Subject: New plasma etch system for 300 mm wafers

We equip semiconductor plants and need a multi-chamber plasma etch system for polysilicon, with one wafer at a time in each chamber. We expect to sell 60 systems a year. It is a premium product: clean wafers and uptime come before price.

The system must deliver at least 120 wafers an hour when a recipe, with its cleaning step, occupies a chamber for 150 seconds. Wafers arrive in standard 25-wafer pods. Four pods dock side by side, 900 mm above the floor at 505 mm centres. Wafer gates follow the 336 x 50 mm slit standard. A chamber works at 1 to 100 mTorr, and must reach the lower figure with 50 sccm flowing. The wafer is held at 20 to 80 °C. Every chamber needs sixteen gases, chlorine and hydrogen bromide among them, and one vapour that has to stay at 60 °C on its way.

The system must fit 5.5 x 5.0 m of floor under a 3.8 m ceiling and weigh no more than 9,500 kg. The building has a raised floor with dry pumps and chillers below it. It supplies 208 V three-phase through feeds of at most 60 A, compressed air at 6 bar, nitrogen, helium and a scrubbed exhaust. The system must stay put in an earthquake of 0.94 g sideways.

Every few hundred hours the parts that face the plasma are exchanged. One technician must manage that without a crane, while the other chambers go on working. Whatever can't be reached from the floor needs a safe standing place for a technician with tools, 120 kg together. Any emergency button must cut process power, robot motion and process gas throughout the system.

The designer's answer:

**What 120 wafers an hour demands**

At 150 s a wafer, one chamber gives 24 wafers an hour. Six give 144. To deliver 120, each may take 6 x 3600 / 120 = 180 s, which leaves 30 s to exchange a wafer. The other load cases are air pressure on every vacuum wall, 0.94 g sideways, a technician of 1,200 N, and a turbo pump whose rotor seizes.

**Eight sides round one robot**

Six chambers and two load locks make eight stations, so the transfer chamber is an octagon, 1,600 mm across flats. Chamber axes lie 1,290 mm from its centre. Behind the locks stands a front end in filtered air, with four load ports, an aligner and a robot on a track.

| Choice | Taken | Rejected, and why |
|---|---|---|
| Chambers | six | Four on a hexagon give 96 an hour. Five give exactly 120, with no time for the exchange. |
| Plan | octagon | In two straight rows, modules about 930 wide put the outer slits 36° off a fixed robot. A 300 wafer then needs 300 / cos 36° = 371 mm, and the slit has 336. The robot would need a track in vacuum. |
| Chamber body | aluminium | Stainless steel adds about 360 kg to each, or 2.2 t. The system would weigh 10.5 t. |
| Lid | rises straight | A hinged lid, with a match box 584 wide on top, would swing into an overhead post only 275 mm from the centre line. |
| Gas boxes | overhead | In front of the modules they would block the way out for chuck and generators. |
| Gas supply | 16 ring lines | Separate lines would need 16 x 6 = 96 runs. |

The vacuum robot has two 400 mm links and a 643 mm hand. Unfolded to 36° from straight, it reaches 2 x 400 x cos 36° + 643 = 1,290 mm. Folded, its blade's corner turns at a radius of 716 in a bore of 720.

**A chamber that opens upward**

The lid carries an alumina window, 540 across and 30 thick, over a 500 opening. Air puts 20 kN on it. The bending stress is about 1.24 x 0.101 x 250² / 30² = 9 N/mm², and twice that at the hole for the gas injector, which is low for alumina. The plasma heats the window unevenly, which can stress it more; that sum is still to be done. Two coils above the window light the plasma. A separate bias supply on the chuck draws the ions down.

The lid and its match weigh about 105 kg. A self-locking 2,500 N screw actuator raises them 300 mm inside a column at the module's side. Their 420 N m goes into two guide rods through bushes 191 mm apart: 420 / 0.191 / 2 = 1,100 N on each bush, against a rating of 1,560 N. The liner that catches the etch deposits is 174 tall, so it comes out under the raised lid with 126 to spare.

The chuck hangs on a hollow arm from a door in the chamber's front. Gas leaves downward all round it but for the arm, and its coolant, helium and RF lines stay in room air. The whole chuck draws out forwards, on a service slide for which the model has only the screw holes.

**Closing off a running pump**

At 1 mTorr, 50 sccm (0.63 Torr l/s) needs 630 l/s. A 1,900 l/s turbo pump, the liner's slotted screen and the 250 mm port should together leave more than that, which has to be tested.

A pendulum plate throttles the pump. Its shaft can press with only 200 N, or 0.24 N per mm round an 832 mm seal. So a spring-loaded ring comes down on the plate with 4.9 kN, 5.9 N per mm. Air at 6 bar lifts the ring. If the air fails, it comes down by itself, but it seals only with the plate beneath it. With this valve and the slit gate shut, one chamber can be vented while its pump and the other five run on.

A seized rotor is estimated to twist the module with 37 kN m. The valve's neck is keyed into the steel deck, and the frame's sides, 0.58 m apart, take 37 / 0.58 = 64 kN each. They are one folded S355 plate, 7.94 thick.

**Sixteen gases overhead**

Each gas has a ring line past all six gas boxes, fed through a normally shut valve. The supply side's unions lie inside exhausted boxes, so up to there only welded tube is in room air. A flexible hose goes on from each box to its chamber's lid, where its face seal does lie in room air and needs a leak test, and a cover drawn off to the scrubbed exhaust. The boxes stand on a steel deck, on four 70 mm posts. Vapour lines run in heater jackets.

**Materials and processes at 60 systems a year**

Sixty systems mean 360 modules. That pays for programs and fixtures, but hardly for tools.

| Pieces | Material | Process, and what it asks |
|---|---|---|
| Vacuum bodies, lids, valve parts | aluminium 6061-T6 | milled and turned; corners take the cutter's radius; process chambers hard anodised |
| Liner | 6061-T6 | turned, sprayed with yttria |
| Window, injector, chuck plate, edge ring, lift pins, blades | alumina | pressed, fired; ground where they seal, locate or carry the wafer |
| Coils, strap, RF post | copper | bent, cut or turned; silver plated |
| Frames, stand, deck | S235; frame sides S355 | sawn, cut, folded, welded |
| RF housings and their covers | aluminium 5052-H32 | laser cut, folded; seams welded |
| Cabinets, gas boxes, front end walls | steel DC01 | laser cut, folded, painted |
| Gas lines | stainless 316L | bent; straight ends for the weld head |
| Exhaust plenum | stainless 304 | laser cut, folded |
| Ladder | 6061-T6 tube, 5052-H32 sheet | bent, coped, welded |
| Circuit board's case | ABS | moulded in a plain two-plate tool |

Pumps, RF generators, slit valves, load ports, the air robot, the vacuum robot's drive, fan filters, gas panels, actuators and levelling feet are bought.

**Order of assembly**

1. Weld the stand, set the transfer chamber on it, and fit robot, lid and locks.
2. Bolt each chamber to its frame. Hang valve and pump beneath, slide in the chuck, then add liner, column, lid and generators.
3. Dock the modules through their slit valves.
4. Set the overhead deck, then gas boxes, lines and rings. Weld the lines and wrap the jackets.
5. Dock the front end, then stand the ladder up and pin it to the deck.
6. Wire the system, teach the robots and prove the interlocks.

**Against the brief**

| Target | Verdict |
|---|---|
| 120 wafers/h | To be tested. The single-bladed robot has 30 s for each wafer. Each lock holds one, and has 60 s to pump down, vent and exchange it. These moves must be added up first. |
| Four pods, 900 high, 505 centres | Met: stages drawn at 900, 505 apart |
| Slits 336 x 50 | Met at the gates. Behind them the chamber's throat is 348 wide, but its 21 mm corners cut into the 336 x 50 opening. A wafer passes at mid-height, clear of them. |
| 1 mTorr at 50 sccm; up to 100 mTorr | To be tested |
| Wafer at 20 to 80 °C; vapour at 60 °C | To be tested for the wafer. Missed for the vapour: the hose from gas box to lid has no heater. It needs a heater jacket. Its face seal and the gas line below, which stand in moving air and partly inside the RF coils, must be heated too, and tested for cold spots and stray RF. |
| Sixteen gases and a vapour to each chamber | Met for the gases. The vapour reaches each gas box, but the panel has no flow controller for it. A heated one must be added, with a heated way on to the hose, and room for both found. |
| 5.5 x 5.0 x 3.8 m | Met: about 4.90 x 4.34 x 3.36 m |
| 9,500 kg | Met: 8,300 kg dry, by estimate |
| Feeds of 60 A | To be tested; estimated at 51 A on a module's fullest line |
| 0.94 g | To be tested; the M24 feet are estimated to bend to 400 N/mm². Their steel must yield above that, and the anchors must be worked out with the buyer's figures for the raised floor. |
| One technician, no crane, other chambers working | Missed. The front cover, which must come off before the liner, carries an emergency button. Unplugging that stops every chamber, so the button must move from the cover to a fixed bracket beside it. The window weighs about 27 kg and wants a second person. For one technician it needs a wheeled lifter with suction cups, whose reach has to be tried. |
| Safe standing place | Missed. The ladder fits one face of the deck, so five gas boxes are out of its reach. Their faces must take it too, and its clearance to the modules and vapour lines there has to be worked out. Its handrail is only 556 mm above the platform. Guard rails 1,100 mm high, with knee rails, must be added clear of the gas doors. Whether the ladder bears 1,200 N, with its aluminium softened at the welds, isn't shown and needs a sum. The filter loft, with a door at each end above 2.1 m, needs standing places too. |
| Emergency off | To be tested. One loop trips all six main breakers, the robots' contactor and the gas valves. Missed for the vapour, which has no valve yet and needs a normally shut one on that loop. |
| Premium cost level; clean wafers and uptime | Not costed. Particles and uptime are to be tested. |

Other trade-offs:

- The robot turns with 4 mm to spare, so it must be taught with care.
- The liner, 544 across, passes a gap of 569.
- The rings' 96 branches are set-on welds. They are harder to inspect than butt-welded tees, and each needs a leak test.
- The tall deck is estimated to sway at 8 Hz.

**Still to be drawn**

The model that follows has none of the changes named above, and all hold up its release.

design.py (build123d, millimetres) builds the pieces and their assembly, and ends with product, the parts list, where each made piece names the folder of its shop programs. Its other words: bodies: what moves as one, the first standing still; joins: how the copies of a body hold; joints: a tree, each at 0 in the pose drawn; couples: gears, screws, belts and cables; springs: their two ends; cables: drawn only; order: each copy with the way it comes from, and how far; show: about six seconds of the product at work; carries: the load of its use; yearly: how many are made in a year; spec: the ratings, loads, sizes and flows of such a product; drives: what moves each axis; tools: tool points with their payload; harnesses: wires and cables with their ends, holds and runs, cut to length. Part 1 of 12:

FILE: design.py
"""Six-chamber plasma etch system for 300 mm wafers."""

import math

from build123d import *


ADD, CUT = Mode.ADD, Mode.SUBTRACT
UP, DOWN, FRONT, BACK, LEFT, RIGHT = (0, 0, 1), (0, 0, -1), (0, -1, 0), (0, 1, 0), (-1, 0, 0), (1, 0, 0)


def facing(out, *points):
    """Places on a face, with z along out; on a wall their y points up."""
    across = RIGHT if out[2] else Vector(UP).cross(Vector(out))
    return [Plane(point, across, out).location for point in points]


def around(radius, count, z, start=0, out=UP):
    return [Rot(0, 0, start + 360 / count * k) * facing(out, (radius, 0, z))[0] for k in range(count)]


def spread(frames, places):
    return [frame * place for frame in frames for place in places]


def series(first, pitch, count):
    return [first + pitch * k for k in range(count)]


def staggered(us, vs):
    """A field of places in which every second line is shifted by half a pitch."""
    return [(u + (us[1] - us[0]) / 2 * (j % 2), v) for u in us for j, v in enumerate(vs)]


def level(z):
    return Pos(0, 0, z)


def both(half, middle=0):
    return middle - half, middle + half


# ---------------------------------------------------------------- Stock and standards
SHEET, BEND, ALLOY_BEND = 1.9, 1, 2  # covers and cabinets, and their inside radius in mild steel and in aluminium or stainless
FOLD, CORNER_GAP = SHEET + ALLOY_BEND, 0.5  # the room left for a fold, and at a corner that is welded after folding
PLATE_3, PLATE_5, PLATE_6, PLATE_8, PLATE_10, PLATE_13, PLATE_19 = 3.04, 4.76, 6.35, 7.94, 9.53, 12.7, 19.05
BOX, BOX_WALL = 50.8, 3  # frame tube
CORD, GROOVE_W, GROOVE_D = 5, 6.4, 3.8  # O-rings, squeezed 24%
SEAL_RISE = CORD / 2 - GROOVE_D  # cord's middle, from the grooved face
PRESS, BEARING_FIT = 0.04, 0.015  # interference of a pressed seat, and of a ball bearing's
ENGRAVED, SEAM_W = 0.3, 1  # depth and width of a seam that the laser engraves
CLEAR = {4: 4.5, 5: 5.5, 6: 6.6, 8: 9, 10: 11, 12: 13.5, 16: 17.5, 24: 26}
PITCH = {4: 0.7, 5: 0.8, 6: 1, 8: 1.25, 10: 1.5, 12: 1.75, 16: 2, 24: 3, 36: 4}
WAFER_D, WAFER_T = 300, 0.775
SLIT_W, SLIT_H = 336, 50  # slit 300
ISO_OD, ISO_T, ISO_RECESS, ISO_DEPTH, ISO_PCD, ISO_WEB = 335, 16, 261, 4.5, 310, 3.9  # ISO-F250
KF_OD, KF_RIM, KF_RECESS, KF_DEPTH, KF_TUBE, KF_BORE, KF_WEB, KF_BACK = 55, 3, 41.2, 2.5, 44, 40, 3.9, math.tan(math.radians(15))  # KF40
KF_BAND = 0.8
FAN_HOLES = {120: 105, 80: 71.5}
COUPLER_D, STOP_HOLE = 29, 22.3  # holes for an M23 or 7-16 bulkhead plug, and for a 22 mm button or switch
INLET_HOLE, OUTLET_HOLE, GAS_OUTLET_HOLE, GROMMET_WALL = 35, 25, 30, 3  # holes for the heater controller's wires, for the grommets of single cables and for the gas hose's fitting
MAINS_GLAND, CABINET_GLAND, GLAND_H = (32.3, 20), (25.3, 12), 28  # hole and the bundle that it grips

# ---------------------------------------------------------------- Layout
# The origin is on the floor under the transfer chamber. A module's datum is on the floor under its chamber, service side toward -y.
FACET_ANGLE, MODULE_COUNT = 45, 6
FACET_R, CHAMBER_R, LOCK_R = 800, 1290, 1070
CHUCK_Z, SLIT_Z = 1100, 1110
FACETS = [Rot(0, 0, FACET_ANGLE * (1 - k)) for k in range(8)]
MODULES = spread(FACETS[:MODULE_COUNT], [Pos(0, -CHAMBER_R, 0)])
LOCKS = spread(FACETS[MODULE_COUNT:], [Pos(0, -LOCK_R, SLIT_Z)])
TOOL_AXIS = Rot(0, 0, FACET_ANGLE / 2)  # +x runs between the locks to the load ports
HALF_FACET = math.tan(math.radians(FACET_ANGLE / 2))
CENTRE = [Location()]

# ---------------------------------------------------------------- Module frame
PLINTH_X, PLINTH_Y, PLINTH_Z = both(432), both(190), (25, 120)
RAIL_X, RAIL_Y, FRAME_RIGHT = 305, (-630, 180), 319
RAIL_Z = PLINTH_Z[1] - PLATE_6 - BOX
FOOT_Y = (-590, -425, 110)
ANCHORED_FEET, PLAIN_FEET = [Pos(-RAIL_X, y, 0) * Rot(0, 0, -math.copysign(90, y)) for y in FOOT_Y[::2]], [Pos(RAIL_X, y, 0) for y in FOOT_Y[1:]]  # the anchor holes lie clear of the module's ends
FRAME_X, FRAME_Y, FRAME_RETURN = (-270, FRAME_RIGHT), (-185, 194), 50
COOLANT_INLETS, AIR_INLET = facing(UP, (-140, -160, PLINTH_Z[1]), (-188, -160, PLINTH_Z[1])), facing(UP, (-95, -160, PLINTH_Z[1]))
CABLE_LANES, TIE_X = range(-95, 150, 40), both(170)  # cables cross the plinth side by side
DECK_TOP = 803
DECK_Z = (DECK_TOP - PLATE_19, DECK_TOP)
FRAME_Z, FRAME_HEADER_Z = (PLINTH_Z[1], DECK_Z[0]), 690  # the pump goes in under the header
FRAME_WINDOW, RACK_WINDOW, UPLINK_WINDOW = (both(130), (170, 270)), ((-75, 45), 410), ((50, 125), (645, 695))  # for the cables
DECK_PLAN = [(-300, -255), (285, -255), (285, -300), (345, -300), (385, -250), (470, -250), (470, -110), (324, 0), (324, 255), (-300, 255)]

# ---------------------------------------------------------------- Chamber and chuck
BODY_X, BODY_Y, BODY_Z = both(300), (-325, 295), (DECK_TOP, 1230)
BORE_D, BORE_FLOOR, PUMP_BORE = 520, 845, 250
LID_SEAL_D, PORT_SEAL_D, CHUCK_SEAL_D, WINDOW_SEAL_D = 565, 340, 280, 520
CHAMBER_SCREWS = facing(DOWN, (-265, -225, DECK_Z[0]), (265, -225, DECK_Z[0]), (0, 225, DECK_Z[0]))
GATE_T, GATE_X, GATE_DEPTH, GATE_STROKE = 60, both(220), 315, 60
GATE_WALL, GATE_STEM, GATE_PISTON, GATE_PISTON_Z, BONNET_Z = 12, 20, 44, (-235, -215), (-134, -120)  # the piston gives 900 N at 6 bar
SNOUT_Y = CHAMBER_R - FACET_R - GATE_T
NECK_X, NECK_H, SLIT_MOUTH, SLIT_FLANGE_H, SLIT_FLANGE_T = both(190), 80, 100, 130, 18
SLIT_BOLTS, SLIT_SCREW = [(x, z) for x in both(205) for z in both(50)], 10  # in class 12.9 they yield at 54 kN m about the pump's axis
DOOR_Y = (-350, BODY_Y[0])
DOOR_OPENING, DOOR_PILOT, DOOR_PLAY, DOOR_LEAD, PORT_PILOT = (both(192), (893, 1112), 16), 20, 0.2, (10, 3), (320, 3)
HEEL_Z, HEEL_RAMP = DOOR_OPENING[1][0] + DOOR_PLAY - CHUCK_Z, (-245, -215)  # the arm's heel lies on the door's sill like a drawer, so the chuck doesn't tip when its screws are out
SERVICE_RAILS, SLIDE_HOLES = facing(FRONT, *[(x, BODY_Y[0], 1005) for x in both(268)]), facing(FRONT, *[(x, DOOR_Y[0], z) for x in both(170) for z in both(60, -95)])  # the service slide's two bars and its carriage screw on here
DOOR_SEAL = (both(203), (884, 1123), 30)
DOOR_SCREWS = facing(FRONT, *[(x, DOOR_Y[0] + 11, z) for x in both(224) for z in (885, 1125)])
VIEW_PORT = facing(LEFT, (BODY_X[0], 0, 1150))
GAUGE_PORT = facing(LEFT, (BODY_X[0], -175, 1020))
GAUGE_WELL, GAUGE_BORE = (GAUGE_PORT[0] * level(-30)).position, 12
GAUGE_SIDE, GAUGE_RISE = Rot(0, 0, math.degrees(math.atan2(GAUGE_WELL.Y, GAUGE_WELL.X))), math.hypot(GAUGE_WELL.X, GAUGE_WELL.Y) - BORE_D / 2
GAUGE_TAP = GAUGE_SIDE * Pos(BORE_D / 2, 0, GAUGE_WELL.Z + GAUGE_RISE) * Rot(0, -45, 0)  # it rises to the room above the liner's screen
SPARE_PORT, SPARE_PORT_D = facing(RIGHT, (BODY_X[1] + 10, 93, 1134)), 146
SPARE_PORT_HOLES = spread(SPARE_PORT, around(62, 6, 0))
ROUGHING_PORT, ROUGHING_SEAT = facing(BACK, (110, BODY_Y[1], 875)), 18
ROUGHING_BORES = spread(ROUGHING_PORT, CENTRE + around(9, 6, 0))  # narrow, to keep the plasma out of the line
EYE_BOLTS = facing(UP, *[(x, y, BODY_Z[1]) for x in both(250) for y in both(250)])
HEATER_RING, HEATER_D, HEATER_BOX_Y = 540, 8.5, -285
LINER_FLANGE_D, LINER_FLANGE_T, LINER_D, LINER_H = 544, 8, 516, 174
LINER_PLAY, LINER_NIP = 1, 0.1  # room for 150 K of growth; the flange stands proud, so the air's 25 kN on the lid press it on its bare ledge
LINER_KEYS, LINER_KEY_R, LINER_KEY_W = (0, 135, 225), 266, 40  # radial keys centre it, and it goes in one way only
LINER_TAP = GAUGE_SIDE * facing(RIGHT, (LINER_D / 2, 0, GAUGE_TAP.position.Z + 2 - BODY_Z[1]))[0]
SCREEN_SLOTS, SCREEN_R, SCREEN_SLOT_W, SCREEN_SLOT_L = 72, 202, 10, 38
CHUCK = Pos(0, 0, CHUCK_Z)  # the chuck's pieces are measured from the wafer's back
CHUCK_D, CHUCK_T, POCKET_DROP, PEDESTAL_D, BOWL_D, BOWL_ROOM = 296, 5, 0.3, 350, 372, 250
SHOULDER_Z, BRAZE_Z, PEDESTAL_Z, BOWL_TOP, BOWL_FLOOR, BOWL_BOTTOM = -15, -24, -36, -56, -181, -200
BOWL_ARM, HELIUM_RINGS, HELIUM_SPOKES = 100, (120, 270), 6  # half the width of the arm that carries the chuck; grooves in the chuck's face
BOWL_EYES = facing(UP, (0, sum(DOOR_Y) / 2, 110)) + facing(BACK, (0, BOWL_D / 2, -85))  # for two eye bolts, once the chuck is drawn out
HELIUM_PLUG_D, HELIUM_JET_D, HELIUM_JET_R = 10, 0.5, 2  # fine holes over a porous plug leave the helium no path along which it can light up
CHUCK_SCREWS, SCREW_CUP, SCREW_SLEEVE, CHUCK_SCREW_L = around(163, 4, BRAZE_Z, 45), 16, 10, 47  # they hold the pedestal down against the room air in the bowl
INSULATOR_BORE, INSULATOR_PLAY, INSULATOR_PILOT = 256, 0.3, 2  # spigots of bowl and pedestal centre the lift pins' holes
PIN_R, PIN_D, PIN_STROKE, PIN_CYLINDER_W, YOKE_Z, PIN_SEAT, BELLOWS_D, BELLOWS_SEAT = 95, 4, 20, 35.5, (-113 - PLATE_8, -113), 15, 20, 5
PIN_HOLE, PIN_PARK, PIN_GLUE = 5, 0.5, 0.03  # the pins park under the chuck's face
PINS = around(PIN_R, 3, YOKE_Z[1], -90)
BELLOWS_L = PEDESTAL_Z + BELLOWS_SEAT - YOKE_Z[1]
CHANNEL_RADII, CHANNEL_W, CHANNEL_H, CHANNEL_GAP, CHANNEL_TURN, COOLANT_SEAT = (60, 125), 16, 10, 15, Rot(0, 0, -60), 10
COOLANT_PORTS = spread([CHANNEL_TURN], facing(DOWN, *[(x, -math.sqrt(CHANNEL_RADII[0] ** 2 - x**2), PEDESTAL_Z) for x in both(CHANNEL_GAP)]))
HELIUM_PORT, ELECTRODE_PADS = facing(DOWN, (0, 0, PEDESTAL_Z)), [around(92, 1, -CHUCK_T, angle, DOWN)[0] for angle in series(-62, 17, 4)]  # each clamp pole, heater and sensor in a well of its own
PAD_PITCH, PAD_WELL, VIA_D = 6, 16, 2
CLAMP_VIAS, HEATER_VIAS = ELECTRODE_PADS[:2], spread(ELECTRODE_PADS[2:], [Pos(x, 0) for x in both(PAD_PITCH / 2)])
SERVICE_Z, COUPLING_SEAT, COUPLING_FLANGE, COUPLING_T = (-180, -80), 12, 6, 20
COUPLING_SCREWS = facing(FRONT, *[(x, DOOR_Y[0] + COUPLING_SEAT - COUPLING_FLANGE, sum(SERVICE_Z) / 2) for x in both(86)])
RF_POST, RF_POST_D, RF_ROD_D, RF_DROP, RF_PLUG, RF_STUD = Pos(30, -30, PEDESTAL_Z), 20, 12, 94, 20, 11
RF_ROD = facing(FRONT, (0, 1 - RF_POST_D / 2, -RF_DROP))[0]  # from the post
RF_STUD_D = 10

# ---------------------------------------------------------------- Pendulum valve and turbo pump
VALVE_HALF = 218
VALVE_PLAN = [(-185, -435, 4), (170, -435, 4), (170, -290, 20), (252, -215, 20), (252, -60, 20), (VALVE_HALF, 25, 20), (VALVE_HALF, 185, 20), (-VALVE_HALF, 185, 20), (-VALVE_HALF, -170, 20), (-205, -370, 20)]
VALVE_ROOM = [(-182, -412, 141), (142, -412, 141), (142, -230, 25), (228, -165, 20), (228, -105, 20), (142, -40, 25), (142, 142, 141), (-182, 142, 141)]
VALVE_Z, VALVE_FLOOR, VALVE_TOP = (677, 757), 703, 772
VALVE_NECK, NECK_PLAY, VALVE_SPIGOT = (both(VALVE_HALF), both(185)), 0.8, 5  # a rotor crash's 37 kN m go through the cover's spigot and neck into the steel deck
PIVOT, PENDULUM_D, PENDULUM_T, PENDULUM_SWING = (205, -135), 276, 14, 66
PENDULUM_DROP, SEAT_SEAL_D, ACTUATOR_SEAL_D, ACTUATOR_PILOT = 2, 265, 45, 28
LOCKING_BORES, LOCKING_PLAY, LOCKING_GROOVE, LOCKING_STROKE = (270, 310), 0.3, 4, 3  # the locking ring is an annular piston in the valve's cover
LOCKING_Z, PISTON_Z, LOCKING_SEAL_Z = (VALVE_FLOOR + PENDULUM_T + LOCKING_STROKE, DECK_TOP + PORT_PILOT[1] + 0.5), (776.5, 790.5), (763, 783.5)
CYLINDER_FLOOR, LOCKING_PORT = PISTON_Z[0] - LOCKING_STROKE - 1, facing(RIGHT, (VALVE_HALF, 60, 774))
WAVE_SPRING, WAVE_STACK, WAVES = (305, 275), 12, 4  # 9.6 kN with the ring up and 7.8 kN with it down; air at 6 bar lifts it with 12.7 kN
VALVE_QUILL_D, VALVE_QUILL_Z = 24, (-86, -20)  # it carries the shaft, inside the actuator
VALVE_SCREWS = facing(DOWN, *[(x, y, VALVE_Z[0]) for x, y in ((-180, 160), (180, 160), (206, -48), (-206, -140))])  # round the bore, clear of the plate's swing
VALVE_COVER_SCREWS, VALVE_COVER_SINK = facing(UP, *[(x, -410, VALVE_TOP - 8.5) for x in (-160, 145)]), 15  # they squeeze the seal at the nose
ACTUATOR_SCREWS = facing(DOWN, (225, -80, 665), (150, -200, 665))
ACTUATOR_Z, PUMP_L, PUMP_SEAMS, BACKING_PORT = 454, 420, (105, 215), facing(RIGHT, (173, 0, 286))[0]
PUMP = facing(DOWN, (0, 0, VALVE_Z[0] - ISO_WEB))[0] * Rot(0, 0, -90)
PUMP_BOLTS, PUMP_BOLT_L = around(ISO_PCD / 2, 12, VALVE_Z[0] - ISO_WEB - ISO_T, 15, DOWN), 35
PUMP_D, PUMP_WATER_Z, PUMP_WATER_ANGLES = 290, 285, both(25, 90)  # cooling water ports
PUMP_PURGE = around(PUMP_D / 2, 1, PUMP_WATER_Z, 50, RIGHT)[0]  # nitrogen keeps the etch gases from the motor and bearings
BACKING_Y, BACKING_Z = BACKING_PORT.position.X, PUMP.position.Z - BACKING_PORT.position.Z
BACKING_JOINT, VALVE_ARM, FORELINE_Z = facing(BACK, (0, BACKING_Y + KF_WEB / 2, BACKING_Z)), 65, 80
FORELINE_VALVE = Pos(0, BACKING_Y + KF_WEB + VALVE_ARM, BACKING_Z)
ROUGHING_INLET, NITROGEN_INLET = facing(UP, (110, 0, 28)), facing(DOWN, (110, 65, -14))  # on the foreline valve
HELIUM_DUMP = facing(BACK, (0, 32, -12))[0]  # on its dry pump's side

# ---------------------------------------------------------------- Lid, source and match
RING_Z, WINDOW_D, WINDOW_SEAT, WINDOW_T, OPENING_D = (BODY_Z[1] + LINER_NIP, 1280), 540, 540.6, 30, 500
SHIELD_T, COIL_FRAME_H, COIL_BAR, COIL_STEP, COIL_SEAT, LEAD_Y = 1.52, 25, 8, 10, 4, 40
INJECTOR_D, COLLAR_D, COLLAR_H, STEM_D, STEM_H, INJECTOR_SEAL = 40, 60, 12, 30, 55, (47, 3)
RING_EAR, NOZZLES, NOZZLE_R = (342, -258), 5, 2  # the top ring's ear for the guide post; the injector's holes
SHIELD_SLOTS, SHIELD_SLOT_R, SHIELD_SLOT_W, SHIELD_SLOT_L, COIL_SPOKES = 18, 50, 6, 200, 4
FEED_D, FEED_BORE, FEED_SPIGOT, FEED_SOCKET, FEED_TOP, FEED_SEAL = 19, 4.6, 12, 20, 1796, (9, 2)  # gas line
FACE_SEAL_D, FACE_SEAL_PITCH, FACE_SEAL_THREAD, FACE_SEAL_NOSE = 14.29, 1.411, 11, (12.2, 4.8)  # face seal 1/4 male
BEAD_D, BEAD_H, BEAD_CREST = 7.85, 0.4, 0.4  # its bead has straight flanks
FEED_SEAL_Z, FEED_FLATS = STEM_H - FEED_SOCKET / 2, (12, (1766, 1776))
COIL_Z = RING_Z[1] + SHIELD_T + COIL_FRAME_H - COIL_SEAT + COIL_BAR / 2
OUTER_COIL, INNER_COIL = (215, 2), (100, 2)  # radius and turns: 3.5 and 1.3 uH
END_CAPACITOR_L = 75  # its 80 pF earth the outer coil and halve its voltage: the coils tune at 78 and 106 pF, and 27 A put under 6 kV on each capacitor
HOUSING_HALF, HOUSING_R, HOUSING_TOP = 290, 110, 1520
HOUSING_VENTS, HOUSING_VENT_Z, MATCH_AIR_HOLES = series(-150, 25, 13), (1330, 1470), [(x, y) for x in (-100, -40) for y in series(90, 60, 3)]
MATCH_X, MATCH_Y, MATCH_Z = both(292), (-335, 380), (HOUSING_TOP + PLATE_10, 1762)
END_STUD, COIL_SCREW = facing(UP, *[(radius - 2 * turns * COIL_STEP, LEAD_Y, MATCH_Z[0]) for radius, turns in (OUTER_COIL, INNER_COIL)])  # they earth the coils' inner ends
MATCH_STEP, FILTER_TOP = (-150, 0), 1662  # corner and top of the low filter box
FRONT_EYES, BACK_EYES, FRONT_LEDGE, BACK_LEDGE = both(257), (-115, 257), both(220), (-80, 220)  # lifting eyes, and the ledges that the lid lies on
MATCH_SEAM_Z, MATCH_LAMPS = 1568, facing(FRONT, *[(x, MATCH_Y[0], 1649) for x in series(-228, 16, 10)])
MATCH_RIVETS, SIDE_RIVETS_AT, SIDE_RIVETS_R, SIDE_RIVETS = [(277, 1690), (277, 1635), (-258, 1541), (-186, 1541), *[(u, 1745) for x in FRONT_EYES for u in both(12, x)]], Pos(-120, 1660), 85, 12
TIE_L, TIE_THREAD, TIE_HEAD, TIE_SCREWS = 270, 28, (13, 8), facing(UP, *[(x, y, MATCH_Z[0]) for x in both(275) for y in both(275)])
LID_POSTS, LID_POST_D, LID_POST_SHANK, LID_POST_H = TIE_SCREWS[::3], 16, 12, MATCH_Z[1] - MATCH_Z[0]  # two tie rods go on up to the lid
MATCH_LID_SCREWS = spread(LID_POSTS, [Pos(0, 0, LID_POST_H + SHEET)])
MATCH_FAN = facing(FRONT, (140, MATCH_Y[0] + SHEET, 1678))
FAN_PLATE_HALF = 81
MATCH_HANDLE = Pos(-198, MATCH_Y[0], 1618)
CAPACITORS = [Pos(r, -LEAD_Y, MATCH_Z[0]) for r, _ in (OUTER_COIL, INNER_COIL)]
CAPACITOR_FOOT, TERMINAL_Z, INPUT_STUD, STRAP_Z, STRAP_T = 175, 35, 100, 66, 1.52  # the strap stays 19 from the earthed drives
CAPACITOR_SCREWS, LEAD_HOLE = facing(UP, *[(x, CAPACITOR_FOOT, 3) for x in both(38)]), 36
INPUT_X, INPUT_Y = (-200, -30), (-300, -170)
INPUT_PINS = facing(UP, (-170, -270, MATCH_Z[0]), (-60, -200, MATCH_Z[0]))
INPUT_SOCKETS = facing(UP, (-170, -260, MATCH_Z[1]), (-60, -195, MATCH_Z[1]))
STRAP_STUDS = [(-60, -140), *[(r, INPUT_STUD - LEAD_Y) for r, _ in (INNER_COIL, OUTER_COIL)]]
PENDANT_SOCKET = facing(FRONT, (95, MATCH_Y[0], 1549))
DUCT_D, ELBOW = 100, [(MATCH_X[1], 250, 1668), (400, 250, 1668), (400, 335, 1800)]
HOOD_PLAN, HOOD_Z = [(-407, -328), (-407, -600), (-48, -600), (276, -530), (276, -328)], (1245, HOUSING_TOP - SHEET - CORNER_GAP)
HOOD_FANS = facing(FRONT, (-277, HOOD_PLAN[1][1] + SHEET, 1334)) + facing(RIGHT, (HOOD_PLAN[3][0] - SHEET, -464, 1396))
HOOD_HOLES = [(x, z) for x in (-393, -312, -231) for z in (1424, 1503)] + [(-188, 1464), (-72, 1464), (-369, 1395)]  # for the air manifold
HOOD_SLANT_HOLES = [(280, z) for z in series(1275, 55, 4)] + [(15, 1503), (15, 1466), (225, 1466), (312, 1466)]
BIAS_SOCKETS = facing(LEFT, *[(HOOD_PLAN[0][0] + SHEET, y, 1410) for y in (-440, -385)])
HOOD_BULKHEADS = facing(LEFT, *[(HOOD_PLAN[0][0] + SHEET, y, z) for y, z in ((-455, 1484), (-405, 1484), (-545, 1484), (-572, 1484), (-572, 1462))])  # pulse signal, purge air and three spare
AIR_OUTLET, AIR_NOZZLE = facing(RIGHT, (HOOD_PLAN[3][0] - SHEET, -370, 1275)), spread([Pos(HOUSING_HALF - HOUSING_R, HOUSING_R - HOUSING_HALF, 0)], around(HOUSING_R, 1, 1440, -65, RIGHT))

# ---------------------------------------------------------------- Bias match and its cover
BIAS_PLAN, BIAS_Z = [(-445, -298), (-445, -668), (-155, -668), (303, -532), (303, -328)], (860, HOOD_Z[0] - SHEET - CORNER_GAP)
BIAS_FRONT, BIAS_MATCH_Z = BIAS_PLAN[1][1], (880, 1170)
BIAS_MATCH_SCREWS = facing(FRONT, *[(x, DOOR_Y[0] - 6, 1190) for x in both(150)])
BIAS_COVER_SCREWS = facing(FRONT, (-327, BIAS_FRONT, 1230), (-170, BIAS_FRONT, 1230))
BIAS_FAN = facing(RIGHT, (BIAS_PLAN[3][0] - SHEET, -445, 985))
BIAS_SLANT_RIVETS, BIAS_RIVETS = (290, 395, 460), [(-430, 872), (-170, 872)]
STOP_BUTTON = facing(FRONT, (-392, BIAS_FRONT, 1198))
COVER_SWITCH = (-355, BIAS_FRONT + SHEET, 1000)
COVER_HANDLES = [Pos(-368, -635, HOOD_Z[0]), Pos(95, -581, HOOD_Z[0]) * Rot(0, 0, 14.5)]
HANDLE_W, HANDLE_D, MESH_PITCH, MESH_HOLE = 104, 8, 12.5, 9
MESH_Y, MESH_Z, MESH_DIAGONALS = series(-347, -MESH_PITCH, 20), series(930, MESH_PITCH, 21), 36  # the upper front corner is left blank
TUNER_RIGHT = -240  # with the cover off, the liner comes out between the tuner and the column, 569 apart
TUNER_NOTCH = (TUNER_RIGHT + 5, -565)
SPECTROMETER_FRONT, SPECTROMETER_TOP, SPECTROMETER_SCREWS = -212, 1322, facing(LEFT, *[(BODY_X[0] - 3, y, 1092) for y in (-100, 90)])
HELIUM_SCREWS = facing(LEFT, *[(BODY_X[0] - 3, y, 1035) for y in both(55)])

# ---------------------------------------------------------------- Lid lift; the column's datum is the middle of its foot
COLUMN_AT, COLUMN_W, COLUMN_WALL, COLUMN_Z, CAP_T = (404, -180), 150, 5, (50, 1165), 20
COLUMN = Pos(*COLUMN_AT, DECK_TOP)
COLUMN_SLOTS, SLOT_W, SLOT_Z = (8, 51), 21, (67, 1140)
ROD_D, ROD_STUD, ROD_SHANK, RODS = 25, 68, 40, [(x, 40) for x in both(42)]
ROD_STUDS = facing(UP, *[(x, y, COLUMN_Z[0]) for x, y in RODS])
CAP_SCREWS = facing(UP, *[(x, y, COLUMN_Z[1] + CAP_T) for x, y in RODS])
JACK_Y, CARRIAGE_Z, CARRIAGE_W, BUSH_D, BUSH_L, LID_LIFT = -25, (547, 712), 136, 40, 112, 300
CARRIAGE_TOP = COLUMN_Z[1] - LID_LIFT - 15  # two bushes on each rod share the lid's 420 N m, at 1100 N each
BUSHES = facing(UP, *[(*rod, CARRIAGE_TOP) for rod in RODS]) + facing(DOWN, *[(*rod, CARRIAGE_Z[0]) for rod in RODS])
BUSH_SEAT = BUSH_D + 0.05  # a press would pinch the balls, so retaining compound holds the bushes
ARM_FRONT = -100
ARM_SCREWS = facing(FRONT, (COLUMN_SLOTS[0], ARM_FRONT, 570), (COLUMN_SLOTS[1], ARM_FRONT, 690))
ARM_TIE = facing(FRONT, (sum(COLUMN_SLOTS) / 2, ARM_FRONT, CARRIAGE_Z[0] + 10))
GUIDE_POST, GUIDE_D = facing(UP, (318, -278, DECK_TOP)), 22
JACK_SEAT, JACK_HEAD = facing(UP, (0, JACK_Y, COLUMN_Z[0])), facing(DOWN, (0, JACK_Y, CARRIAGE_Z[0]))
JACK_SCREWS = facing(UP, (38, -20, 6), (38, 20, 6), (-25, 34, 6))
HOIST_BOX, HOIST_SOCKET_Z = ((40, 66), (ARM_FRONT - 20, ARM_FRONT), (582, 662)), 597
HOIST_SCREWS = facing(FRONT, *[(sum(HOIST_BOX[0]) / 2, HOIST_BOX[1][0], z) for z in (625, 652)])
TOMMY_HOLE = facing(FRONT, (0, -20, 25))  # for the bar that tightens a rod or post
LID_SWITCH, JACK_LEAD = facing(BACK, (-45, COLUMN_W / 2, CARRIAGE_Z[0] + 8)), facing(BACK, (0, COLUMN_W / 2, 95))
PLUNGER_D, SWITCH_RAMP, SWITCH_RAMP_ANGLE = 6, 2.5, 30  # the carriage's ramp presses the lid switch's plunger in by 1.5
LOCK_PIN_HOLE, GREASE_HOLE, SIGHT_HOLE = facing(RIGHT, *[(COLUMN_W / 2, 12, z) for z in (779, 449, 294)])
COLUMN_SEAM, COLUMN_RIVETS = (494, 2.4, 0.5), facing(RIGHT, *[(COLUMN_W / 2, y, 61) for y in both(57)])  # the seam's height, width and depth
COLUMN_TIES = facing(BACK, *[(x, COLUMN_W / 2, z) for x in (5, 45) for z in (250, 760)])
COLUMN_BOX = (both(69), (COLUMN_W / 2, 222), (960, 1176))
COLUMN_VENTS = [((95, 205), series(COLUMN_BOX[2][1] - 16, -8, 8)), ((130, 205), series(COLUMN_BOX[2][0] + 40, 8, 3))]
COLUMN_COUPLERS = facing(UP, *[(x, y, COLUMN_BOX[2][1]) for x, y in ((40, 115), (45, 175), (-30, 185))])  # lid bus, source RF, gas bus

# ---------------------------------------------------------------- Breaker box, generator rack and cart
AC_FACE = -441
AC_TALL = ((AC_FACE, -315), (-460, 150), (PLINTH_Z[1], 840))
AC_LOW = ((AC_FACE, -275), (-680, -460), (PLINTH_Z[1], 445))
AC_COVER_SCREWS = facing(LEFT, *[(AC_FACE - SHEET, y, z) for y, z in ((-664, 300), (134, 200), (-150, 824))])
AC_RIVETS = [(30, 738), (-108, 738), (-145, 764), (-245, 736), (-266, 678), (-305, 431), (-456, 431), (-660, 431), (-284, 34), (-640, 34), *[(y, 138) for y in series(0, -152, 4)]]
SKIRT_Y, SKIRT_Z, SKIRT_RETURN, AC_SEAM_Y, AC_SEAM_TOP = -272, 12, -385, -291, 755
AC_VENTS, AC_SLOTS, AC_SLOT_Z = staggered(series(-232, -12, 3), series(455, 12, 18)), (-72, -80, -97, -105), (255, 385)
AC_LAMPS, AC_LAMP_Z, AC_SOCKET, SKIRT_WINDOWS = series(-155, -20, 5), 423, ((-52, -16), (364, 376)), [((-425, -385), (76, 94)), ((-455, -390), (44, 58))]
NOSE_RIVETS = [(x, z) for x in (-430, -291) for z in (133, 417)]
AC_SCREWS = facing(UP, *[(-380, y, PLINTH_Z[1] + SHEET) for y in both(110)])
BREAKER_ROWS = facing(LEFT, (AC_FACE, -428, 338), (AC_FACE, -50, 530))
POLES, POLE_W, BREAKER_NOSE = 17, 17.5, 45  # DIN modules
MAIN_BREAKER, MAIN_WINDOW = facing(FRONT, (-368, AC_LOW[1][0], 366)), (both(30), both(38))
BREAKER_DEPTH = AC_TALL[0][1] - AC_FACE - SHEET
HEATER_SCREWS = facing(UP, *[(x, -661, AC_LOW[2][1] + 2) for x in (-420, -350)])
AC_BACK, TERMINAL_X, RAIL_DEPTH, RAIL_T = AC_TALL[0][1], -410, 7.5, 1
AC_STAY, STAY_HOLE = facing(LEFT, (AC_BACK - SHEET, -215, sum(DECK_Z) / 2)), 7.5  # a screw holds its top to the deck; the wide hole takes up the weldments' scatter
AC_STUDS = facing(UP, (-380, -330, PLINTH_Z[1] + SHEET)) + facing(RIGHT, (AC_FACE, -420, 200))  # earth of the box and of its cover
ROW_SCREW_L, ROW_EAR = 6, 6 - SHEET
ROW_SCREWS = facing(UP, *[(x, y, ROW_EAR - BREAKER_DEPTH) for x in (-130, 10) for y in both(50)])
DEVICE_RAIL = facing(LEFT, (AC_BACK - SHEET, -250, 712))[0]  # TH 35 x 7.5
SUPPLY_UNIT, CONTACTOR, DEVICE_WIDTHS = DEVICE_RAIL * Pos(70, 0, RAIL_DEPTH), DEVICE_RAIL * Pos(-150, 0, RAIL_DEPTH), (220, 55)
MAINS_INLET, HEATER_OUTLET = facing(DOWN, (-368, -650, PLINTH_Z[1])), facing(UP, (TERMINAL_X, -498, AC_LOW[2][1]))
MAINS_OUTLETS = facing(RIGHT, *[(AC_BACK, y, 235) for y in CABLE_LANES[1:5]])
NODE, NODE_SIZE, BOARD_T, NODE_CASE_H = facing(RIGHT, (AC_BACK, -335, 560))[0], (180, 100), 1.6, 16
NODE_HOOKS = [(x, y) for x in both(60) for y in both(NODE_SIZE[1] / 2 + 2)]
BUS = ["GND", "CANH", "CANL"]
NODE_PORTS = {  # 3.81 mm headers: their middles, and their nets from pin 1
    "J1": (-62, -34, ["+24V", "+24V", "GND", "GND", "LOOP5", "COIL", "HOLD", "GND"]),  # on the back, inside the box: supply, RF contactor and the main breaker's release
    "J2": (-62, 34, ["LOOP0", "LOOP1", "STOP_A", "STOP_B", "LOOP3", "LOOP4", "LOOP5", "LOOP4"]),  # stop button, cover switch and vacuum switch
    "J3": (-21, 34, ["V_BIAS", *BUS]),
    "J4": (21, 34, ["V_GAUGES", *BUS]),
    "J5": (62, 34, ["STOP_A", "STOP_B", *BUS, "HOLD"]),  # to the transfer controller
    "J6": (-28, -34, ["V_VALVES", *BUS]),
    "J7": (47, -34, ["LIFT_A", "LIFT_B", "LOOP1", "LOOP2", "V_LID", *BUS, "LOOP3", "LOOP2", "V_GAS", *BUS, "LOOP5"]),  # up the column
    "J8": (-1, -34, ["LOOP5", *BUS]),  # generators
}
RACK_X, RACK_Y, RACK_Z, SHELF_Z, GENERATOR_H, GENERATOR_DEPTH = (FRAME_RIGHT, 463), (-636, -60), (204, 722), 476, 216, 470
GENERATORS = [Pos(390, RACK_Y[0], z) for z in (SHELF_Z, RACK_Z[0] + SHEET)]
GENERATOR_EARS = facing(FRONT, *[(x, -3, z) for x in both(44) for z in (-14, GENERATOR_H + 14)])
RACK_HEEL = (both(42, 375), (-60, 50))  # it bears on the plinth behind the screws
RACK_SCREWS = facing(UP, *[(x, -38, PLINTH_Z[1] + PLATE_3) for x in both(25, sum(RACK_HEEL[0]) / 2)])
RACK_STAY = facing(RIGHT, (FRAME_RIGHT + SHEET, -157, RACK_Z[1] - 15))  # a screw holds its top to the frame
RACK_SIDE_END, BEARER_END, PLUG_WELDS = -200, -20, [(y, z) for y in series(-610, 113, 4) for z in (185, 445)]
SLIDE_SLOTS, SLIDE_Z, SLIDE_ROLLERS, ROLLER_Z = ((-620, -465), (-360, -130)), 160, (-440, -385, -100), 154
RACK_DUCT, RACK_DUCT_STEP, RACK_DUCT_GAP = ((260, RACK_X[0]), (RACK_Y[0], -350), (50, 741)), (-480, 154), (170, 320)
RACK_VENTS, RACK_VENT_Z = series(-590, 12, 16), (625, 665)
CART = Pos(0, -836, 0)  # the cart's datum is on the floor under its front
CART_X, CART_DEPTH, CART_Z, CASTOR_H, RACK_UNIT_Z = both(251), 540, (35, 403), 72, 224
CART_SIDE, CASTORS = 440, [Pos(x, y, CASTOR_H) for x, y in ((-205, 125), (205, 125), (0, 490))]
CART_RIVETS, CART_SLOPE = [(x, z) for x in both(235) for z in (45, 182)], (55, 365)
HAND_HOLE = [(30, 85), (100, 85), (100, 185), (78, 208), (30, 208)]  # at the water couplings
PANEL_W, PANEL_H, SOURCE_DEPTH, PANEL_FANS, PANEL_FAN_Z = 482.6, 177, 580, (-137, 0, 137), 92  # 19-inch rack, 4U
SOURCE = CART * Pos(0, 0, RACK_UNIT_Z)
COAX_D, SPARE_MIDDLE, SPARE_RADII = 15, Vector(-34, -610, RACK_UNIT_Z + PANEL_H + 9), range(160, 220, 18)
SOURCE_SCREWS = facing(FRONT, *[(x, -3, z) for x in both(232.5) for z in both(50.8, PANEL_H / 2)])

# ---------------------------------------------------------------- Gas boxes and overhead deck
GAS_FRONT_R, GAS_DECK_Z, GAS_X, GAS_DEPTH, GAS_H, DOOR_T = 1222, 2212, both(278), 240, 722, 20
GAS_BOX = Pos(-6, CHAMBER_R - GAS_FRONT_R, GAS_DECK_Z)  # its datum is the middle of the lower front edge
GAS_BOXES = spread(MODULES, [GAS_BOX])
GAS_HINGE, KNUCKLE_D, KNUCKLE_L, KNUCKLE_Z, KNUCKLE_SPINE, HINGE_PIN_D = (-218, 4), 16, 98, (5, 313, 621), 5.5, 12
GAS_LATCHES = facing(FRONT, *[(246, 0, z) for z in (86, 366, 646)])
GAS_WINDOW = ((37, 116), (46, 693))
DOOR_VENTS = [(x, z) for x, count in ((-50, 31), (152, 36), (220, 36)) for z in series(48, 18, count)]
GAS_SLOTS = [((165, 225), both(5, z)) for z in series(40, 26, 4)] + [((62, 105), both(13, z)) for z in (45, 85)]
GAS_VENTS, GAS_JAMB_X, GAS_BROW, GAS_BASE_Y, GAS_BASE_CUT = staggered(series(30, 20, 10), series(660, 14, 4)), 232, -7, 420, 60
STICK_Z = series(80, 37.5, 16)
STUB_X, GAS_RING_R, GAS_TUBE, GAS_WALL = 250, 918, 9.53, 0.9
TAIL_D, TAIL_BEND, TAIL_BEAD, UNION_X, UNION_AF = 6.35, 14, 9.2, (196, 232), 19.05  # each stick's face seal union lies in the exhausted box, and only its welded tail goes out
TAIL_SLOT = ((STUB_X - 32, STUB_X + 8), (STICK_Z[0] - 10, STICK_Z[-1] + 10), 5)  # the panel's plate covers it
BRANCH_BORE, BRANCH_X = 4.6, GAS_BOX.position.X + STUB_X
BRANCHES = spread(FACETS[:MODULE_COUNT], facing(FRONT, (BRANCH_X, -math.sqrt(GAS_RING_R**2 - BRANCH_X**2), 0)))  # on a ring's centre line
GAS_PANEL_SCREWS = facing(FRONT, *[(x, GAS_DEPTH - SHEET - 6, z) for x in both(135) for z in (45, 680)])
GAS_OUTLET, GAS_NODE, GAS_NODE_Z = facing(DOWN, (-165, 200, 30)), (both(40, 190), both(22, 100)), 8
GAS_SOCKETS = facing(DOWN, *[(x, sum(GAS_NODE[1]) / 2, GAS_NODE_Z) for x in both(20, sum(GAS_NODE[0]) / 2)])  # bus in, and on to the pilot valves
PILOT_BANK, PILOT_PITCH, PILOT_W, PILOT_L = facing(RIGHT, (GAS_X[1], 116, 310))[0], 170, 158, 150
PILOT_SCREWS = facing(UP, *[(x, y, 3) for x in both(40) for y in both(PILOT_PITCH / 2)])
PILOT_SOCKET, PILOT_INLET = spread([PILOT_BANK], facing(FRONT, *[(x, -PILOT_PITCH - PILOT_L / 2, 14) for x in (0, -50)]))
GAS_BOX_SCREWS = facing(UP, *[(x, 395, PLATE_5) for x in both(180)])
HEATED_D, HEATED_X, HEATED_Z, HEATED_PITCH = 33.7, 368, 3152, 36
HEATED_TUBE, HEATED_WALL, HEATED_STUB, HEATED_JOG = 12.7, 1.2, 20, 40  # the line in the jacket; its weld lies so far outside the gas box, and its union so far forward
HEATED_INLET = facing(RIGHT, (GAS_X[1], GAS_DEPTH - HEATED_D / 2, 52))
LINE_POST_X, LINE_POST_W, LINE_POST_T = 190, 25, 5
HEATED_SETS = [FACETS[2], FACETS[5]]  # three lines come down beside each of these
HEATED_RISERS = [Pos(-322 - HEATED_PITCH * k, -917, 0) for k in range(3)]
RIM_R, RIM_BEND, RIM_H, SOCKET_X, SOCKET_D = 995, 12, 70, 205, 28
RIM_Z = GAS_DECK_Z - PLATE_10 - RIM_H / 2
RIM_CLEATS = [(u, z) for x in both(256) for u in both(11, x) for z in both(11)]  # holes for the cable cleats
DECK_POSTS, DECK_POST_D, DECK_STUD = around(810, 4, 0, 67.5), 70, (36, 54)  # the deck sways at 8 Hz, and 0.94 g put 90 N/mm2 on the studs' necks
PLENUM_HALF, PLENUM_H, DUCT_R = 380, 1145, 300
INLET_BOX = ((800, 1110), both(600), (PLATE_5, 800))  # from the deck
INLET_SCREWS = facing(UP, *[(700, y, PLATE_5) for y in both(250)])
EXHAUST_D, EXHAUST_Z = 70, 690
GAS_EXHAUST = facing(BACK, (-225, GAS_DEPTH, 674))
PLENUM_INLETS = spread([Rot(0, 0, -90 * k) for k in range(3)], facing(FRONT, *[(x, -PLENUM_HALF, EXHAUST_Z) for x in (170, -170)]))
INLET_DUCT_D, INLET_EXHAUST, PLENUM_SPIGOT = 90, facing(UP, (1050, -545, INLET_BOX[2][1])), facing(RIGHT, (PLENUM_HALF, -320, 1000))
VALVE_BANK, RING_CHORD, TEE_LEG, BANK_VALVE_X = Pos(INLET_BOX[0][0] + SHEET, -475, 0), INLET_BOX[0][0] - 60, 30.5, 58  # the bank's tees stand out behind the box, where a weld head goes round them
BANK_NODE, BANK_NODE_Z = ((110, 180), (-45, -5)), 8  # exhaust switch, gas detector and pilot air inlet, over a hole in the base
BANK_SOCKETS = facing(DOWN, *[(x, sum(BANK_NODE[1]) / 2, BANK_NODE_Z) for x in both(17, sum(BANK_NODE[0]) / 2)])
VALVE_BANK_SCREWS = facing(RIGHT, *[(6, y, z) for y in both(45) for z in (45, 680)])
INLET_DOOR_W, INLET_DOOR_H, INLET_JAMB = 305, 788, 75
INLET_HINGE = Pos(INLET_BOX[0][0] + SHEET + 3, INLET_BOX[1][0] - 3, 8 + INLET_DOOR_H) * Rot(0, 180, 0)  # the door is the box's end toward the ladder
INLET_FOOT, INLET_LATCHES = (660, 400), facing(FRONT, *[(1050, INLET_BOX[1][0], z) for z in (370, 650)])
SUPPLY_LINES = facing(UP, *[(1020 + 30 * (k % 2), y, INLET_BOX[2][1]) for k, y in enumerate(series(-420, 15, len(STICK_Z)))])  # the building's lines come down here

# ---------------------------------------------------------------- Ladder, on the first facet
STILE_X, LADDER_D, LADDER_WALL = (125, 670), 38.1, 6.35  # the welded handrails carry the platform's load to the hook
TONGUE_X = (SOCKET_X, 355)  # the second tongue keeps the ladder from tipping
LADDER_PIN, LADDER_PIN_D, LADDER_PIN_L = Pos(TONGUE_X[1], 40 - RIM_R, GAS_DECK_Z), 12, 65  # it drops through the deck and that tongue
STILE = [(-2350, 6), (-2350, 125), (-1988, 1608)]
HANDRAIL = [(-1055, RIM_Z), (-2095, RIM_Z), (-2240, STILE[2][1]), (-1671, STILE[2][1])]
TREAD_Z, TREAD_PITCH, TREAD_DEPTH, TREAD_T, RAIL_POST_Y, PLATFORM_Z = 272, 262, 115, 45, -1690, 1630
STILE_LEAN = (STILE[2][0] - STILE[1][0]) / (STILE[2][1] - STILE[1][1])
LADDER_MIDDLE, TREAD_HALF = sum(STILE_X) / 2, (STILE_X[1] - STILE_X[0] - LADDER_D) / 2
TREADS = [Pos(LADDER_MIDDLE, STILE[1][0] + STILE_LEAN * (z - TREAD_T / 2 - STILE[1][1]), z) for z in range(TREAD_Z, 1400, TREAD_PITCH)]
LADDER_SIDES = [Pos(x, 0, 0) for x in STILE_X]
COPE, CROSS_RAIL_Y, HOOK_Y = 8, RAIL_POST_Y - 40, -95  # a coped tube is sawn so far short of the rail's axis
PLATFORM_DEPTH, KICK_PLATE_H, TREAD_BEND, GUSSET, RAIL_BOSS = 430, 155, 5, (110, 100), (-2094, 2131)

# ---------------------------------------------------------------- Transfer chamber, vacuum robot and locks
TM_Z, TM_FLOOR, TM_BORE, TM_SEAL_D, TM_LID_D, TM_LID_T = (970, 1180), 1010, 1440, 1470, 1540, 50.8
FLOOR_UNDER, BEAM_H, BEAM_X = 110 - PLATE_10, 38.1, 300  # the front end's floor lies on two solid bars
STAND_HALF, STAND_Z, STAND_WINDOW, LEG, LEG_AT = 500, FLOOR_UNDER - BEAM_H, 660, 76.2, 430
STAND_DECK, PLATFORM_SPINDLE = STAND_Z + BOX, (24, 120)  # thread and top: run out by 15, a foot keeps 1.6 d of thread, and 0.94 g bend it to 400 N/mm2
STAND_FEET = [Pos(x, y, 0) * Rot(0, 0, 180 * (x > 0)) for x in both(LEG_AT) for y in both(LEG_AT)]
TM_SCREWS = around(LEG_AT, 4, TM_Z[0] - PLATE_13, 0, DOWN)
TM_LID_LIFT, HOIST_L, HOIST_REACH = 380, 560, GAS_DECK_Z - PLATE_10 - TM_Z[1] - TM_LID_T  # two actuators hang from the deck beside its posts, and raise the lid's 242 kg between them
TM_HOISTS = [place * Rot(0, 0, 180) for place in around(690, 2, GAS_DECK_Z - PLATE_10, 157.5, DOWN)]
HATCH_BORE, HATCH_SEAL_D, HATCH_D, HATCH_T = 580, 605, 660, 25.4  # 23 kg; the robot's links come out through it
HATCH_SCREWS, HATCH_EYES = around(319, 3, HATCH_T, 90), around(220, 2, HATCH_T)
DRIVE_SCREWS, DRIVE_SEAL_D, DRIVE_L = around(136, 4, TM_Z[0] - 15, 45, DOWN), 190, 330
TM_CONTROLLER_SIZE, CONTROLLER_H = (700, 480), 290
LINK, HAND, BLADE_REACH, FOLDED, BLADE_T = 400, 643, 250, 96, 2.4  # link length; wrist and blade root to the wafer's middle; arm angle at home
REACH, LOCK_REACH = 60, 38  # degrees that the arm unfolds to a chuck and to a lock
ARM_Z, FOREARM_Z, WRIST_Z, BLADE_Z = 1016, 1055, 1101, 1109
SUN_D, ELBOW_D, POST_PULLEY_D, WRIST_D, BAND_W = 200, 100, 50, 100, 12
BAND_T = (0.1, 0.05)  # a thousandth of its smaller pulley, on which it bends to 210 N/mm2
BAND_Z, BAND_STUD, BAND_ROOM = (ARM_Z + 17, FOREARM_Z + 14), 3, 5.5
ARM_H, ARM_FLOOR, ARM_COVER_T, POST_SHANK, BEARING_LAND, ELBOW_SPIGOT = 32, 8, 1.52, 35, 43.6, 62

UPPER_COVER_SCREWS, FOREARM_COVER_SCREWS = (facing(UP, *[(x, y, ARM_H + ARM_COVER_T) for x in (140, 280)]) for y in (-35, 0))
BEARING_BORE, BEARING_OD, BEARING_W, BALL_CIRCLE, BALL_D, BEARING_SHOULDER = 40, 52, 14, 46, 3.5, 49
BEARING_Z, PULLEY_Z, BEARING_NIP, POST_SEAT, POST_SCREW_Z = (19, 19 + BEARING_W), 10, 0.3, 7, 60  # from a link's underside; each clamp closes on the rings before it can seat
NUT_D, NUT_PITCH, NUT_RELIEF, CAP_STUD, CAP_H = 64, 1, 2, (12, 18), 5
NUT_HOLES, CAP_HOLES = around(28, 2, PULLEY_Z, 0, DOWN), around(15, 2, CAP_H)  # for a pin spanner
UPPER_ARM = Rot(0, 0, FOLDED - 90)  # each link lies along its own +x
FOREARM = UPPER_ARM * Pos(LINK, 0, 0) * Rot(0, 0, -2 * FOLDED)
WRIST = FOREARM * Pos(LINK, 0, 0) * Rot(0, 0, FOLDED)
SHOULDER_SCREWS = around(36, 3, 8)
WRIST_SCREWS = facing(UP, *[(x, 0, BLADE_Z - WRIST_Z) for x in both(32)])
WRIST_RIB, BLADE_FENCE, BLADE_POCKET = (24, 10), 1, WAFER_D + 1  # with its fence, the blade stays under the 3.5 that a 300 mm pod's slots allow
BLADE_SCREWS = facing(UP, *[(0, y, BLADE_T) for y in both(18)])
LOCK_HALF, LOCK_Z, LOCK_SEAL = LOCK_R - FACET_R - GATE_T, (-65, 65), (both(182), both(181), 50)
LOCK_LID_SCREWS = facing(UP, *[(x, y, LOCK_Z[1] + PLATE_19) for x in both(172) for y in both(195)])
TUNNEL_FLANGE_T, TUNNEL_H, TUNNEL_SCREW, LOCK_RESTS = 8, 166, 8, [(x, y) for x in both(95) for y in both(70)]
TM_PORT, LOCK_PORT, PORT_THREAD, PORT_SEAT, PORT_BORE = TOOL_AXIS * facing(DOWN, (262, 0, TM_Z[0]))[0], facing(DOWN, (0, 0, LOCK_Z[0]))[0], 48, 18, 38
PUMPING_OUTLET, VENT_INLET, PUMPING_SOCKET = facing(RIGHT, (VALVE_ARM, 0, 60))[0], facing(UP, (0, 65, 74))[0], facing(UP, (0, -75, 76))[0]  # on a pumping valve
LID_EYES = around(600, 3, TM_LID_T)

# ---------------------------------------------------------------- Front end; its datum is on the floor under its middle
FE_MIDDLE, FE_X, FE_Y, FE_FLOOR, FE_ROOF, FE_TOP = 1715, both(380), both(1400), FLOOR_UNDER + PLATE_10, 2160, 2660
FRONT_END = TOOL_AXIS * Pos(FE_MIDDLE, 0, 0)
TUNNEL_L = (FE_MIDDLE + FE_X[0]) * math.hypot(1, HALF_FACET) - LOCK_R - LOCK_HALF - GATE_T
ENDS = [FRONT_END, FRONT_END * Rot(0, 0, 180)]
FE_POST = (FE_X[1] - PLATE_3 - BOX / 2, FE_Y[1] - SHEET - BOX / 2)
FE_WALL_Z, FE_SEAM_Z = (FE_FLOOR, FE_ROOF), 1765
GRILLE_SLOT, GRILLE_Z = (both(55), both(5), 3), series(FE_FLOOR + 12, 14, 8)  # the clean air leaves through slots that pass no hand
HUB_COUPLERS, HUB_HOLES = facing(LEFT, *[(FE_X[0], -380, z) for z in (240, 195, 150)]), (COUPLER_D, 22, 7)  # mains, data and air for the transfer controller
FE_FOOT_Y = (-1300, 0, 1300)
FE_FEET = [Pos(-BEAM_X, y, 0) for y in FE_FOOT_Y]
FLOOR_BEAM = Pos(-BEAM_X, 0, STAND_Z)
END_SCREWS = facing(FRONT, *[(x, FE_Y[0], z) for x in both(FE_POST[0]) for z in (300, 1730)])
SERVICE_SCREWS = facing(FRONT, *[(x, FE_Y[0], 2010) for x in both(FE_POST[0])])
SERVICE_SOCKETS, SERVICE_JACK, KNOCK_OUT = [(275, 1914), (310, 1914)], (235, 1905), ((185, 250), (1790, 1860))
SERVICE_RIVETS = [(238, 1986), (288, 1986), (288, 1855), (317, 1855), (-253, 1796), (135, 2132), (300, 2132)]
END_RIVETS, CABINET_RIVETS, BUFFER_RIVETS = [(-350, 1398), (-251, 1398), (-173, 1210), (-350, 1056)], [(-1418, 1390), (-1495, 1390), (-1418, 1188), (-1453, 741)], [(-1200, z) for z in series(1035, 155, 4)]
POST_SCREWS = spread([Pos(-FE_POST[0], FE_POST[1], -FE_FLOOR)], END_SCREWS[2:] + SERVICE_SCREWS[1:])
FFU_L, FFU_W, FFU_H, FFU_Y = 1175, 575, 300, 610
LOFT_JAMBS, LOFT_DOOR_H = (FE_X[0] + 32, FE_X[1] - 75), 488  # the narrow jamb leaves room for the punch
LOFT_HINGE = Pos(LOFT_JAMBS[1] - 3, FE_Y[0] - 3, 2170)
LOFT_DOOR_W = LOFT_JAMBS[1] - LOFT_JAMBS[0] - 6
LOFT_LATCH, LATCH_PITCH = facing(FRONT, (68 - LOFT_DOOR_W, 3, 310)), 0.5
BUFFER_Y, BUFFER_Z, BUFFER_DEPTH, BUFFER_WINDOWS = (-1385, -1170), (1015, 1560), 30, ((1045, 1316), (1353, 1520))
BUFFER_WINDOW_Y, BUFFER_OPENING_Y, PANE_LAP = (-1362, -1258), (-1340, BUFFER_Y[1] - 20), 13
PORT_Z, PORT_PITCH, PORT_FACE, PORT_WALL, PORT_BACK, PORT_STROKE, PORT_DROP = 900, 505, 166, 196, 290, 55, 340  # load port
PORTS = [Pos(FE_X[1] + PORT_WALL, PORT_PITCH * (k - 1.5), PORT_Z) * Rot(0, 0, 90) for k in range(4)]
PORT_SCREWS, PORT_SCREW_L = facing(FRONT, *[(x, PORT_FACE, z) for x in both(220) for z in (-690, 35, 450)]), 45  # through the wall, into the mullions
MULLION, MULLIONS = (100, 50), [Pos(FE_X[1] - PLATE_3, PORT_PITCH * (k - 2), FE_FLOOR) for k in range(len(PORTS) + 1)]  # channels from floor to roof
PANEL_SWITCH, PANEL_SWITCH_SCREWS = Pos(-200, FE_Y[1] - SHEET, FE_FLOOR), facing(UP, *[(x, -45, 3) for x in both(24)])
POD_PINS, DOOR_PINS, DOOR_MIDDLE = [(-115, 80), (115, 80), (0, -120)], [(70, 271.5), (-70, 61.5)], 166.5
TRACK = FRONT_END * Pos(-25, 0, FE_FLOOR)
